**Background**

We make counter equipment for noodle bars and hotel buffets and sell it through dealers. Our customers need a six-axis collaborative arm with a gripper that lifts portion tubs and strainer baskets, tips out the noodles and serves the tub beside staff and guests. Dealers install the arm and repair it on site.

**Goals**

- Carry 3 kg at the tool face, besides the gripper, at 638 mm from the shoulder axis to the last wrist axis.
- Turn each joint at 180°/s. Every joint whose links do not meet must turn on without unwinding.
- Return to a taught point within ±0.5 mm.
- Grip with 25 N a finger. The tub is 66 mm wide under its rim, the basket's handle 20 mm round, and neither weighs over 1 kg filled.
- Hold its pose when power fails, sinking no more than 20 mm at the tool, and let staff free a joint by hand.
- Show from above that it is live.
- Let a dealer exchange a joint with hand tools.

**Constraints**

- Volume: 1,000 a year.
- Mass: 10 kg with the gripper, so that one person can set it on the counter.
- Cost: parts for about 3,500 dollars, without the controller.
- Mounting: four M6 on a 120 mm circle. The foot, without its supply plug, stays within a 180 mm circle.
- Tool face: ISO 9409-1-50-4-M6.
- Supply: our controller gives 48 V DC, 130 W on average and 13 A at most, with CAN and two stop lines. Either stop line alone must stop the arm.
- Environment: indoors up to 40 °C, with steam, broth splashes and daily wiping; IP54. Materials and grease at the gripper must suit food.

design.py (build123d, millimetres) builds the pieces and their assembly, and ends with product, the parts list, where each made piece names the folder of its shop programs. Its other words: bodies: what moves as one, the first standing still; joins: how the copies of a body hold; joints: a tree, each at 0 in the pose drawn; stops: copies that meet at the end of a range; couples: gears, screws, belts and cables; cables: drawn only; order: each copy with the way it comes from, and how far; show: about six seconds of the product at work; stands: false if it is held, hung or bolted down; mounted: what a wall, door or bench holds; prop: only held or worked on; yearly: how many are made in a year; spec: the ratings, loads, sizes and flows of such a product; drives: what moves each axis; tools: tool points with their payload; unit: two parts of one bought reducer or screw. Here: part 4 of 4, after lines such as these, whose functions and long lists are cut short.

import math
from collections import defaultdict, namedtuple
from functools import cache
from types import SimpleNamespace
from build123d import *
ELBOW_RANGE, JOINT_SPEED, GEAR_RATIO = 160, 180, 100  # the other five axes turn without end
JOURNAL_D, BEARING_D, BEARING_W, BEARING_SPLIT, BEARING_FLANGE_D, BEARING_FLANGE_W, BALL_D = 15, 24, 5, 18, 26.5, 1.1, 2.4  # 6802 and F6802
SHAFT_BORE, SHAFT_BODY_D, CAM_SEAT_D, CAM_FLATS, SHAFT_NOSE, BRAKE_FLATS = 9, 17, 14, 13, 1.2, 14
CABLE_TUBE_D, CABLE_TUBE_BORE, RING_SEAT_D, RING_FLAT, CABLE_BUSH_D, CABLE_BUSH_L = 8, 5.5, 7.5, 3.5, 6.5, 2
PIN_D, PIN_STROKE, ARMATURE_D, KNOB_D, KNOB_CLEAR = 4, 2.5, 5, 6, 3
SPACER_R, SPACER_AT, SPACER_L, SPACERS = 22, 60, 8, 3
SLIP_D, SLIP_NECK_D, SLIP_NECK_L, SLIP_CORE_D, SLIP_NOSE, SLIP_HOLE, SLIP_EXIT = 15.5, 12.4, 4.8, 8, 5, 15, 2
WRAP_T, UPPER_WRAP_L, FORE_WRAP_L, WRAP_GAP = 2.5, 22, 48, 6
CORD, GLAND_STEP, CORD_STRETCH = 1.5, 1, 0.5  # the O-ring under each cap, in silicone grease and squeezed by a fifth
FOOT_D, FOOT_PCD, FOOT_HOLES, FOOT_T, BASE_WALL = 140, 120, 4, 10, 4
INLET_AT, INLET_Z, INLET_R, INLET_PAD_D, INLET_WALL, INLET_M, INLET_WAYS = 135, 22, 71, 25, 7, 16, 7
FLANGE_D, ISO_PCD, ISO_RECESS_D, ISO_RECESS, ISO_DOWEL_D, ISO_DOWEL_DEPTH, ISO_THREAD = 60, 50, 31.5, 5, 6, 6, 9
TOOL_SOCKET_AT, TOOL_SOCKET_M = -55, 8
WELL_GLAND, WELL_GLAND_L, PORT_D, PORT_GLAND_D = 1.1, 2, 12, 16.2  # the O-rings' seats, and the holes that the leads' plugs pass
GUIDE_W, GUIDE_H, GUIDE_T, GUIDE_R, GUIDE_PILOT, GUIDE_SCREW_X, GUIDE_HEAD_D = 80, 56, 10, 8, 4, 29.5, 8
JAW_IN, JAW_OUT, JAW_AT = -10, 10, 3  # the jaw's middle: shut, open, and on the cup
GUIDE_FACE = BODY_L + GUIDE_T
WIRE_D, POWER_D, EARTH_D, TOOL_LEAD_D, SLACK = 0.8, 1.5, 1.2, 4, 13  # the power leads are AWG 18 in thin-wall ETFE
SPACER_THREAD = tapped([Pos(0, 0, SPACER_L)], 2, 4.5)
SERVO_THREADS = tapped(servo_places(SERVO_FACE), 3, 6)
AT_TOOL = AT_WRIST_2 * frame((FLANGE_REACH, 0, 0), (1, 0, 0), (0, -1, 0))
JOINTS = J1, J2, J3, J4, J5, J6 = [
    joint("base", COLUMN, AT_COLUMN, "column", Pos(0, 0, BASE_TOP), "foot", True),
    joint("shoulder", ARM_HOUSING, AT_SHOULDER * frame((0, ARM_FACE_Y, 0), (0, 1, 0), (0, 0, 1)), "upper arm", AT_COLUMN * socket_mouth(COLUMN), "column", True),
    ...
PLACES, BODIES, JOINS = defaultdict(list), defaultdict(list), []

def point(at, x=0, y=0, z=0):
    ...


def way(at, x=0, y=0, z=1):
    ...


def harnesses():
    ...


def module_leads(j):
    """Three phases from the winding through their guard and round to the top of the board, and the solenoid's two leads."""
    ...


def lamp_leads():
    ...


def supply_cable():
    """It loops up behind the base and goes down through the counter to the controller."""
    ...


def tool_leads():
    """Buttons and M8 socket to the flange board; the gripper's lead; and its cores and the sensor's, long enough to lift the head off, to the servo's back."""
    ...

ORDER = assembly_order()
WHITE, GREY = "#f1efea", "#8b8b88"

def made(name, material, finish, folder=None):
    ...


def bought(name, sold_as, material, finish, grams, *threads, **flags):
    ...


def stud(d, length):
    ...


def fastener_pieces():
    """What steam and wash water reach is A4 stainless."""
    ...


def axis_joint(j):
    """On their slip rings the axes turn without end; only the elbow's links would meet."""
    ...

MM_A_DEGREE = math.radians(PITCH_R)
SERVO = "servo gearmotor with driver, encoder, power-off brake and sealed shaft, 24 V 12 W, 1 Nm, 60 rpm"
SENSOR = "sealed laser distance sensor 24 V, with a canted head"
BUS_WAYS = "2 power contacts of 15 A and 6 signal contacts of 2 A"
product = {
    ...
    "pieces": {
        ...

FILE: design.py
        **bought("Spacer", f"hexagon spacer M2 x {SPACER_L}, male and female", "brass C360", "brass", 0.7, stud(2, 3), SPACER_THREAD),
        **bought("Stack header", "board-to-board header, 8 ways, 1.27 mm pitch, 1 A", "PA6-GF30 V0", "black plastic", 0.2),
        **bought("Stack socket", "board-to-board socket, 8 ways, 1.27 mm pitch, 1 A", "PA6-GF30 V0", "black plastic", 0.2),
        **bought("Bus socket", f"keyed socket with latching plug, {BUS_WAYS}", "PA6-GF30 V0", "#e8e0c8 plastic", 1.5),
        **bought("Bus coupler", f"keyed in-line socket with latching plug, {BUS_WAYS}, in a self-adhesive clip", "PA6-GF30 V0", "#e8e0c8 plastic", 3),
        **bought("Tool board socket", "keyed socket with latching plug, 7 ways, 1.25 mm pitch, 2 A", "PA6-GF30 V0", "#e8e0c8 plastic", 0.5),
        **bought("Small socket", "keyed socket with latching plug, 2 ways, 1.25 mm pitch, 2 A", "PA6-GF30 V0", "#e8e0c8 plastic", 0.3),
        **bought("Slip ring grommet", f"grommet 12 x {SLIP_HOLE}", "silicone", "black rubber", 0.3),
        **bought("Inlet", f"sealed round panel socket M16, {INLET_WAYS} ways, 48 V 15 A, with a bus socket and an earth lead on its back", "zinc", "chrome", 14, stud(INLET_M, 12)),
        **bought("Inlet plug", f"angled push-pull plug M16, {INLET_WAYS} ways, 48 V 15 A, moulded on its cable", "TPU", f"{WHITE} plastic", 12),
        **bought("Earth lug", "toothed ring terminal M4", "brass C260", "steel", 1),
        **made("Base gasket", "foam", "black rubber"),
        **bought("Upper arm wrap", f"hook-and-loop wrap, {UPPER_WRAP_L} wide", "fabric", f"{WHITE} plastic", 3),
        **bought("Forearm wrap", f"hook-and-loop wrap, {FORE_WRAP_L} wide", "fabric", f"{WHITE} plastic", 6),
        "Cup": {"bought": "noodle tub 250 ml", "material": "PP", "finish": "#e6dcc3 plastic", "grams": 15, "prop": True},
        **made("Tool flange", "aluminium 6061-T6", f"{WHITE} paint"),
        **bought("Button", "sealed push button 8 mm, 24 V 50 mA", "PC", "#77786f plastic", 2),
        **bought("Tool socket", "panel socket M8, 5 ways, 24 V 2 A", "brass C360", "chrome", 4, stud(TOOL_SOCKET_M, 10)),
        **bought("Tool plug", "angled snap-on plug M8, 5 ways, moulded on its lead", "TPU", f"{WHITE} plastic", 4),
        **made("Gripper body", "aluminium 6061-T6", f"{WHITE} paint"),
        **made("Jaw guide", "aluminium 6061-T6", "aluminium"),
        **made("Guide cover", "stainless steel 304", "stainless steel"),
        **made("Jaw", "stainless steel 303", "stainless steel"),
        **made("Pinion", "stainless steel 420", "stainless steel"),
        **made("Guide liner", "acetal (POM)", "white plastic"),
        **made("Jaw wiper", "silicone", "white plastic"),
        **bought("Guide seal", f"food-grade O-ring 55 x {CORD}", "silicone", "black rubber", 0.4),
        **made("Finger spacer", "aluminium 6061-T6", "aluminium"),
        **made("Fingertip", "silicone", "#e6dcc3 plastic"),
        **made("Handle pad", "silicone", "#8f1c22 plastic"),
        **bought("Blanking plug", f"blanking plug for an {GUIDE_HEAD_D} mm hole", "silicone", "grey plastic", 0.2),
        **made("Finger", "aluminium 6061-T6", "#8f1c22 paint"),
        **bought("Servo case", SERVO, "aluminium 6061-T6", "black paint", 120, SERVO_THREADS),
        **bought("Servo shaft", SERVO, "stainless steel 420", "stainless steel", 5),
        **bought("Sensor case", SENSOR, "ABS", "#26262a plastic", 12),
        **bought("Sensor head", SENSOR, "ABS", "#2d5fa8 plastic", 9),
        **bought("Cable bush", f"nylon cable bush for a {CABLE_BUSH_D} mm hole", "PA6", "black plastic", 0.2),
        **bought("Cam retaining ring", f"flat wire retaining ring for a {CAM_SEAT_D} mm shaft", "spring steel", "steel", 0.2, flexible=True),
        **bought("Retaining ring", f"flat wire retaining ring for a {JOURNAL_D} mm shaft", "spring steel", "steel", 0.2, flexible=True),
        **bought("Grommet", f"sealing cable grommet {TOOL_LEAD_D} x {PORT_D}, moulded on the tool lead", "rubber NBR", "black rubber", 0.7),
        "Tapping screw": {"bought": "TAPPING 2.2x6.5"},
        **fastener_pieces(),
    },
    "bodies": dict(BODIES),
    "joins": JOINS,
    "joints": [
        *[x for j in JOINTS for x in axis_joint(j)],
        {"name": "grip", "type": "hinge", "on": "tool", "moves": "pinion", "at": point(AT_TOOL), "axis": way(AT_TOOL, z=-1), "range": [(end - JAW_AT) / MM_A_DEGREE for end in (JAW_IN, JAW_OUT)]},
        *[{"name": f"jaw {k}", "type": "slide", "on": "tool", "moves": f"jaw {k}", "at": point(AT_TOOL, z=GUIDE_FACE), "axis": way(AT_TOOL, side, 0, 0),
           "range": [JAW_IN - JAW_AT, JAW_OUT - JAW_AT]} for k, side in ((1, 1), (2, -1))],
    ],
    "stops": [{"joint": f"jaw {k}", "at": end - JAW_AT, "between": [f"Jaw-{k}", "Jaw guide-1"]} for k in (1, 2) for end in (JAW_IN, JAW_OUT)]
    + [{"joint": j.brake, "at": end, "between": [j.pin, j.solenoid]} for j in JOINTS for end in (0, PIN_STROKE)],
    "couples": [
        *[{"follows": j.rotor, "drive": j.name, "ratio": GEAR_RATIO if j.parent_is_output else -GEAR_RATIO, "between": [j.cam, j.flexspline], "unit": True} for j in JOINTS],
        *[{"follows": f"jaw {k}", "drive": "grip", "ratio": MM_A_DEGREE, "between": [f"Jaw-{k}", "Pinion-1"]} for k in (1, 2)],
    ],
    "drives": [
        *[{"joint": j.name, "by": [j.stator, j.magnets], "rated": j.m.rated, "peak": j.m.peak, "speed": JOINT_SPEED, "brake": True} for j in JOINTS],
        {"joint": "grip", "by": ["Servo case-1", "Servo shaft-1"], "rated": 1, "peak": 1.5, "speed": 360, "brake": True},
    ],
    "tools": [{"on": "Tool flange-1", "at": point(AT_TOOL), "payload_kg": 3}],
    # Rails
    #   48 V, 6 A steady and 13 A for under a second: from the controller's supply, which limits at 13 A, through its 8 A slow fuse, contactor and precharge
    #     resistor to the inlet. The planner shares the 13 A among the axes. It runs through each slip ring and on from each driver board to the next.
    #     Inlet, plugs, leads and the three large slip rings bear 15 A. The wrist's rings bear 10 A; behind the first of them are two motors and the tool,
    #     9.7 A with all at their peak. So nothing in the chain is weaker than the fuse. Each board has its own bulk capacitors and surge clamp,
    #     and a 0.25 A fuse before its logic and the lamp; the flange board has a 1 A fuse at its plug.
    #   Stop rails 1 and 2, 48 V, each with its own relay and 1 A fuse in the controller, its own lead and its own ring. Rail 1 feeds the brakes' coils and
    #     the gate drivers' 12 V converter on each board. Rail 2 enables that converter, and closes a second switch in each coil's return.
    #     In every plug and slip ring the return lies between them and +48 V.
    #   Earth: from the inlet to the lug in the base, and through each slip ring to a pad under one screw of every board, and so to each link.
    #   5 V for the read heads and 3.3 V for controller and CAN transceiver: made on each driver board, 0.2 A together.
    #   24 V, 1 A: made and fused on the flange board; with one output and two inputs, through the M8 socket and the white lead
    #     to the gripper's servo (open or shut; gripped) and its sensor (tub there).
    # Loads
    #   Each motor (13 A peak large, 4.6 A small): its board's bridge, by three phase leads through a guard in the end shield.
    #   Each brake solenoid: its board's brake switch, which is off while the controller is in reset, by two leads. Each brake is tried at every start.
    #   Both encoder rings of a joint: a read head on each side of the encoder board, which plugs into the driver board. They are absolute over a turn,
    #     which is all that an endless axis needs; the module keeps its zero, and a dowel at each face keeps it true to its links.
    #   Lamp board (48 V, 20 mA): two leads from a fused socket on the base joint's board. Buttons: inputs of the flange board.
    #   The stop button is on the controller: the motors brake, then both stop rails open. Either alone kills the bridges and drops all six pins, whatever the chips do.
    #     Every board reads both rails, and at each start they are opened in turn; one that stays live opens the contactor and bars the start.
    #     Else encoders, gripper and braking chopper stay fed. If the supply fails at speed, both rails fail with it, the brake wheels slip until the arm stands,
    #     and the servo's brake keeps the grip.
    "cables": [*harnesses(), *[lead for j in JOINTS for lead in module_leads(j)], *lamp_leads(), *tool_leads(), supply_cable()],
    "order": ORDER,
    "show": [
        {"move": {"shoulder": -18, "elbow": -12, "wrist 1": 28}, "seconds": 1},
        {"move": {"base": 60, "wrist 2": 45}, "seconds": 1.2},
        {"move": {"wrist 3": 140}, "seconds": 1.2},
        {"move": {"wrist 3": 360}, "seconds": 1.6},
        {"move": {"base": 0, "wrist 2": 0, "shoulder": 0, "elbow": 0, "wrist 1": 0}, "seconds": 1.4},
        {"move": {"grip": 42}, "seconds": 0.4},
    ],
    "stands": False,
    "mounted": ["Base-1"],
    "spec": {
        "grams": 10000,
        "volts": 48, "watts": 130,
        "mates": [["Base-1", f"PCD {FOOT_PCD}"], ["Tool flange-1", f"PCD {ISO_PCD}"]],
        "loads": [{"on": "Tool flange-1", "newtons": 30, "way": [0, 0, -1], "at": point(AT_TOOL)}],
        "work": [{"drive": "grip", "by": "motor", "out": "jaw 1", "travel": JAW_OUT - JAW_IN, "newtons": 25, "rated": 1000}],
    },
}
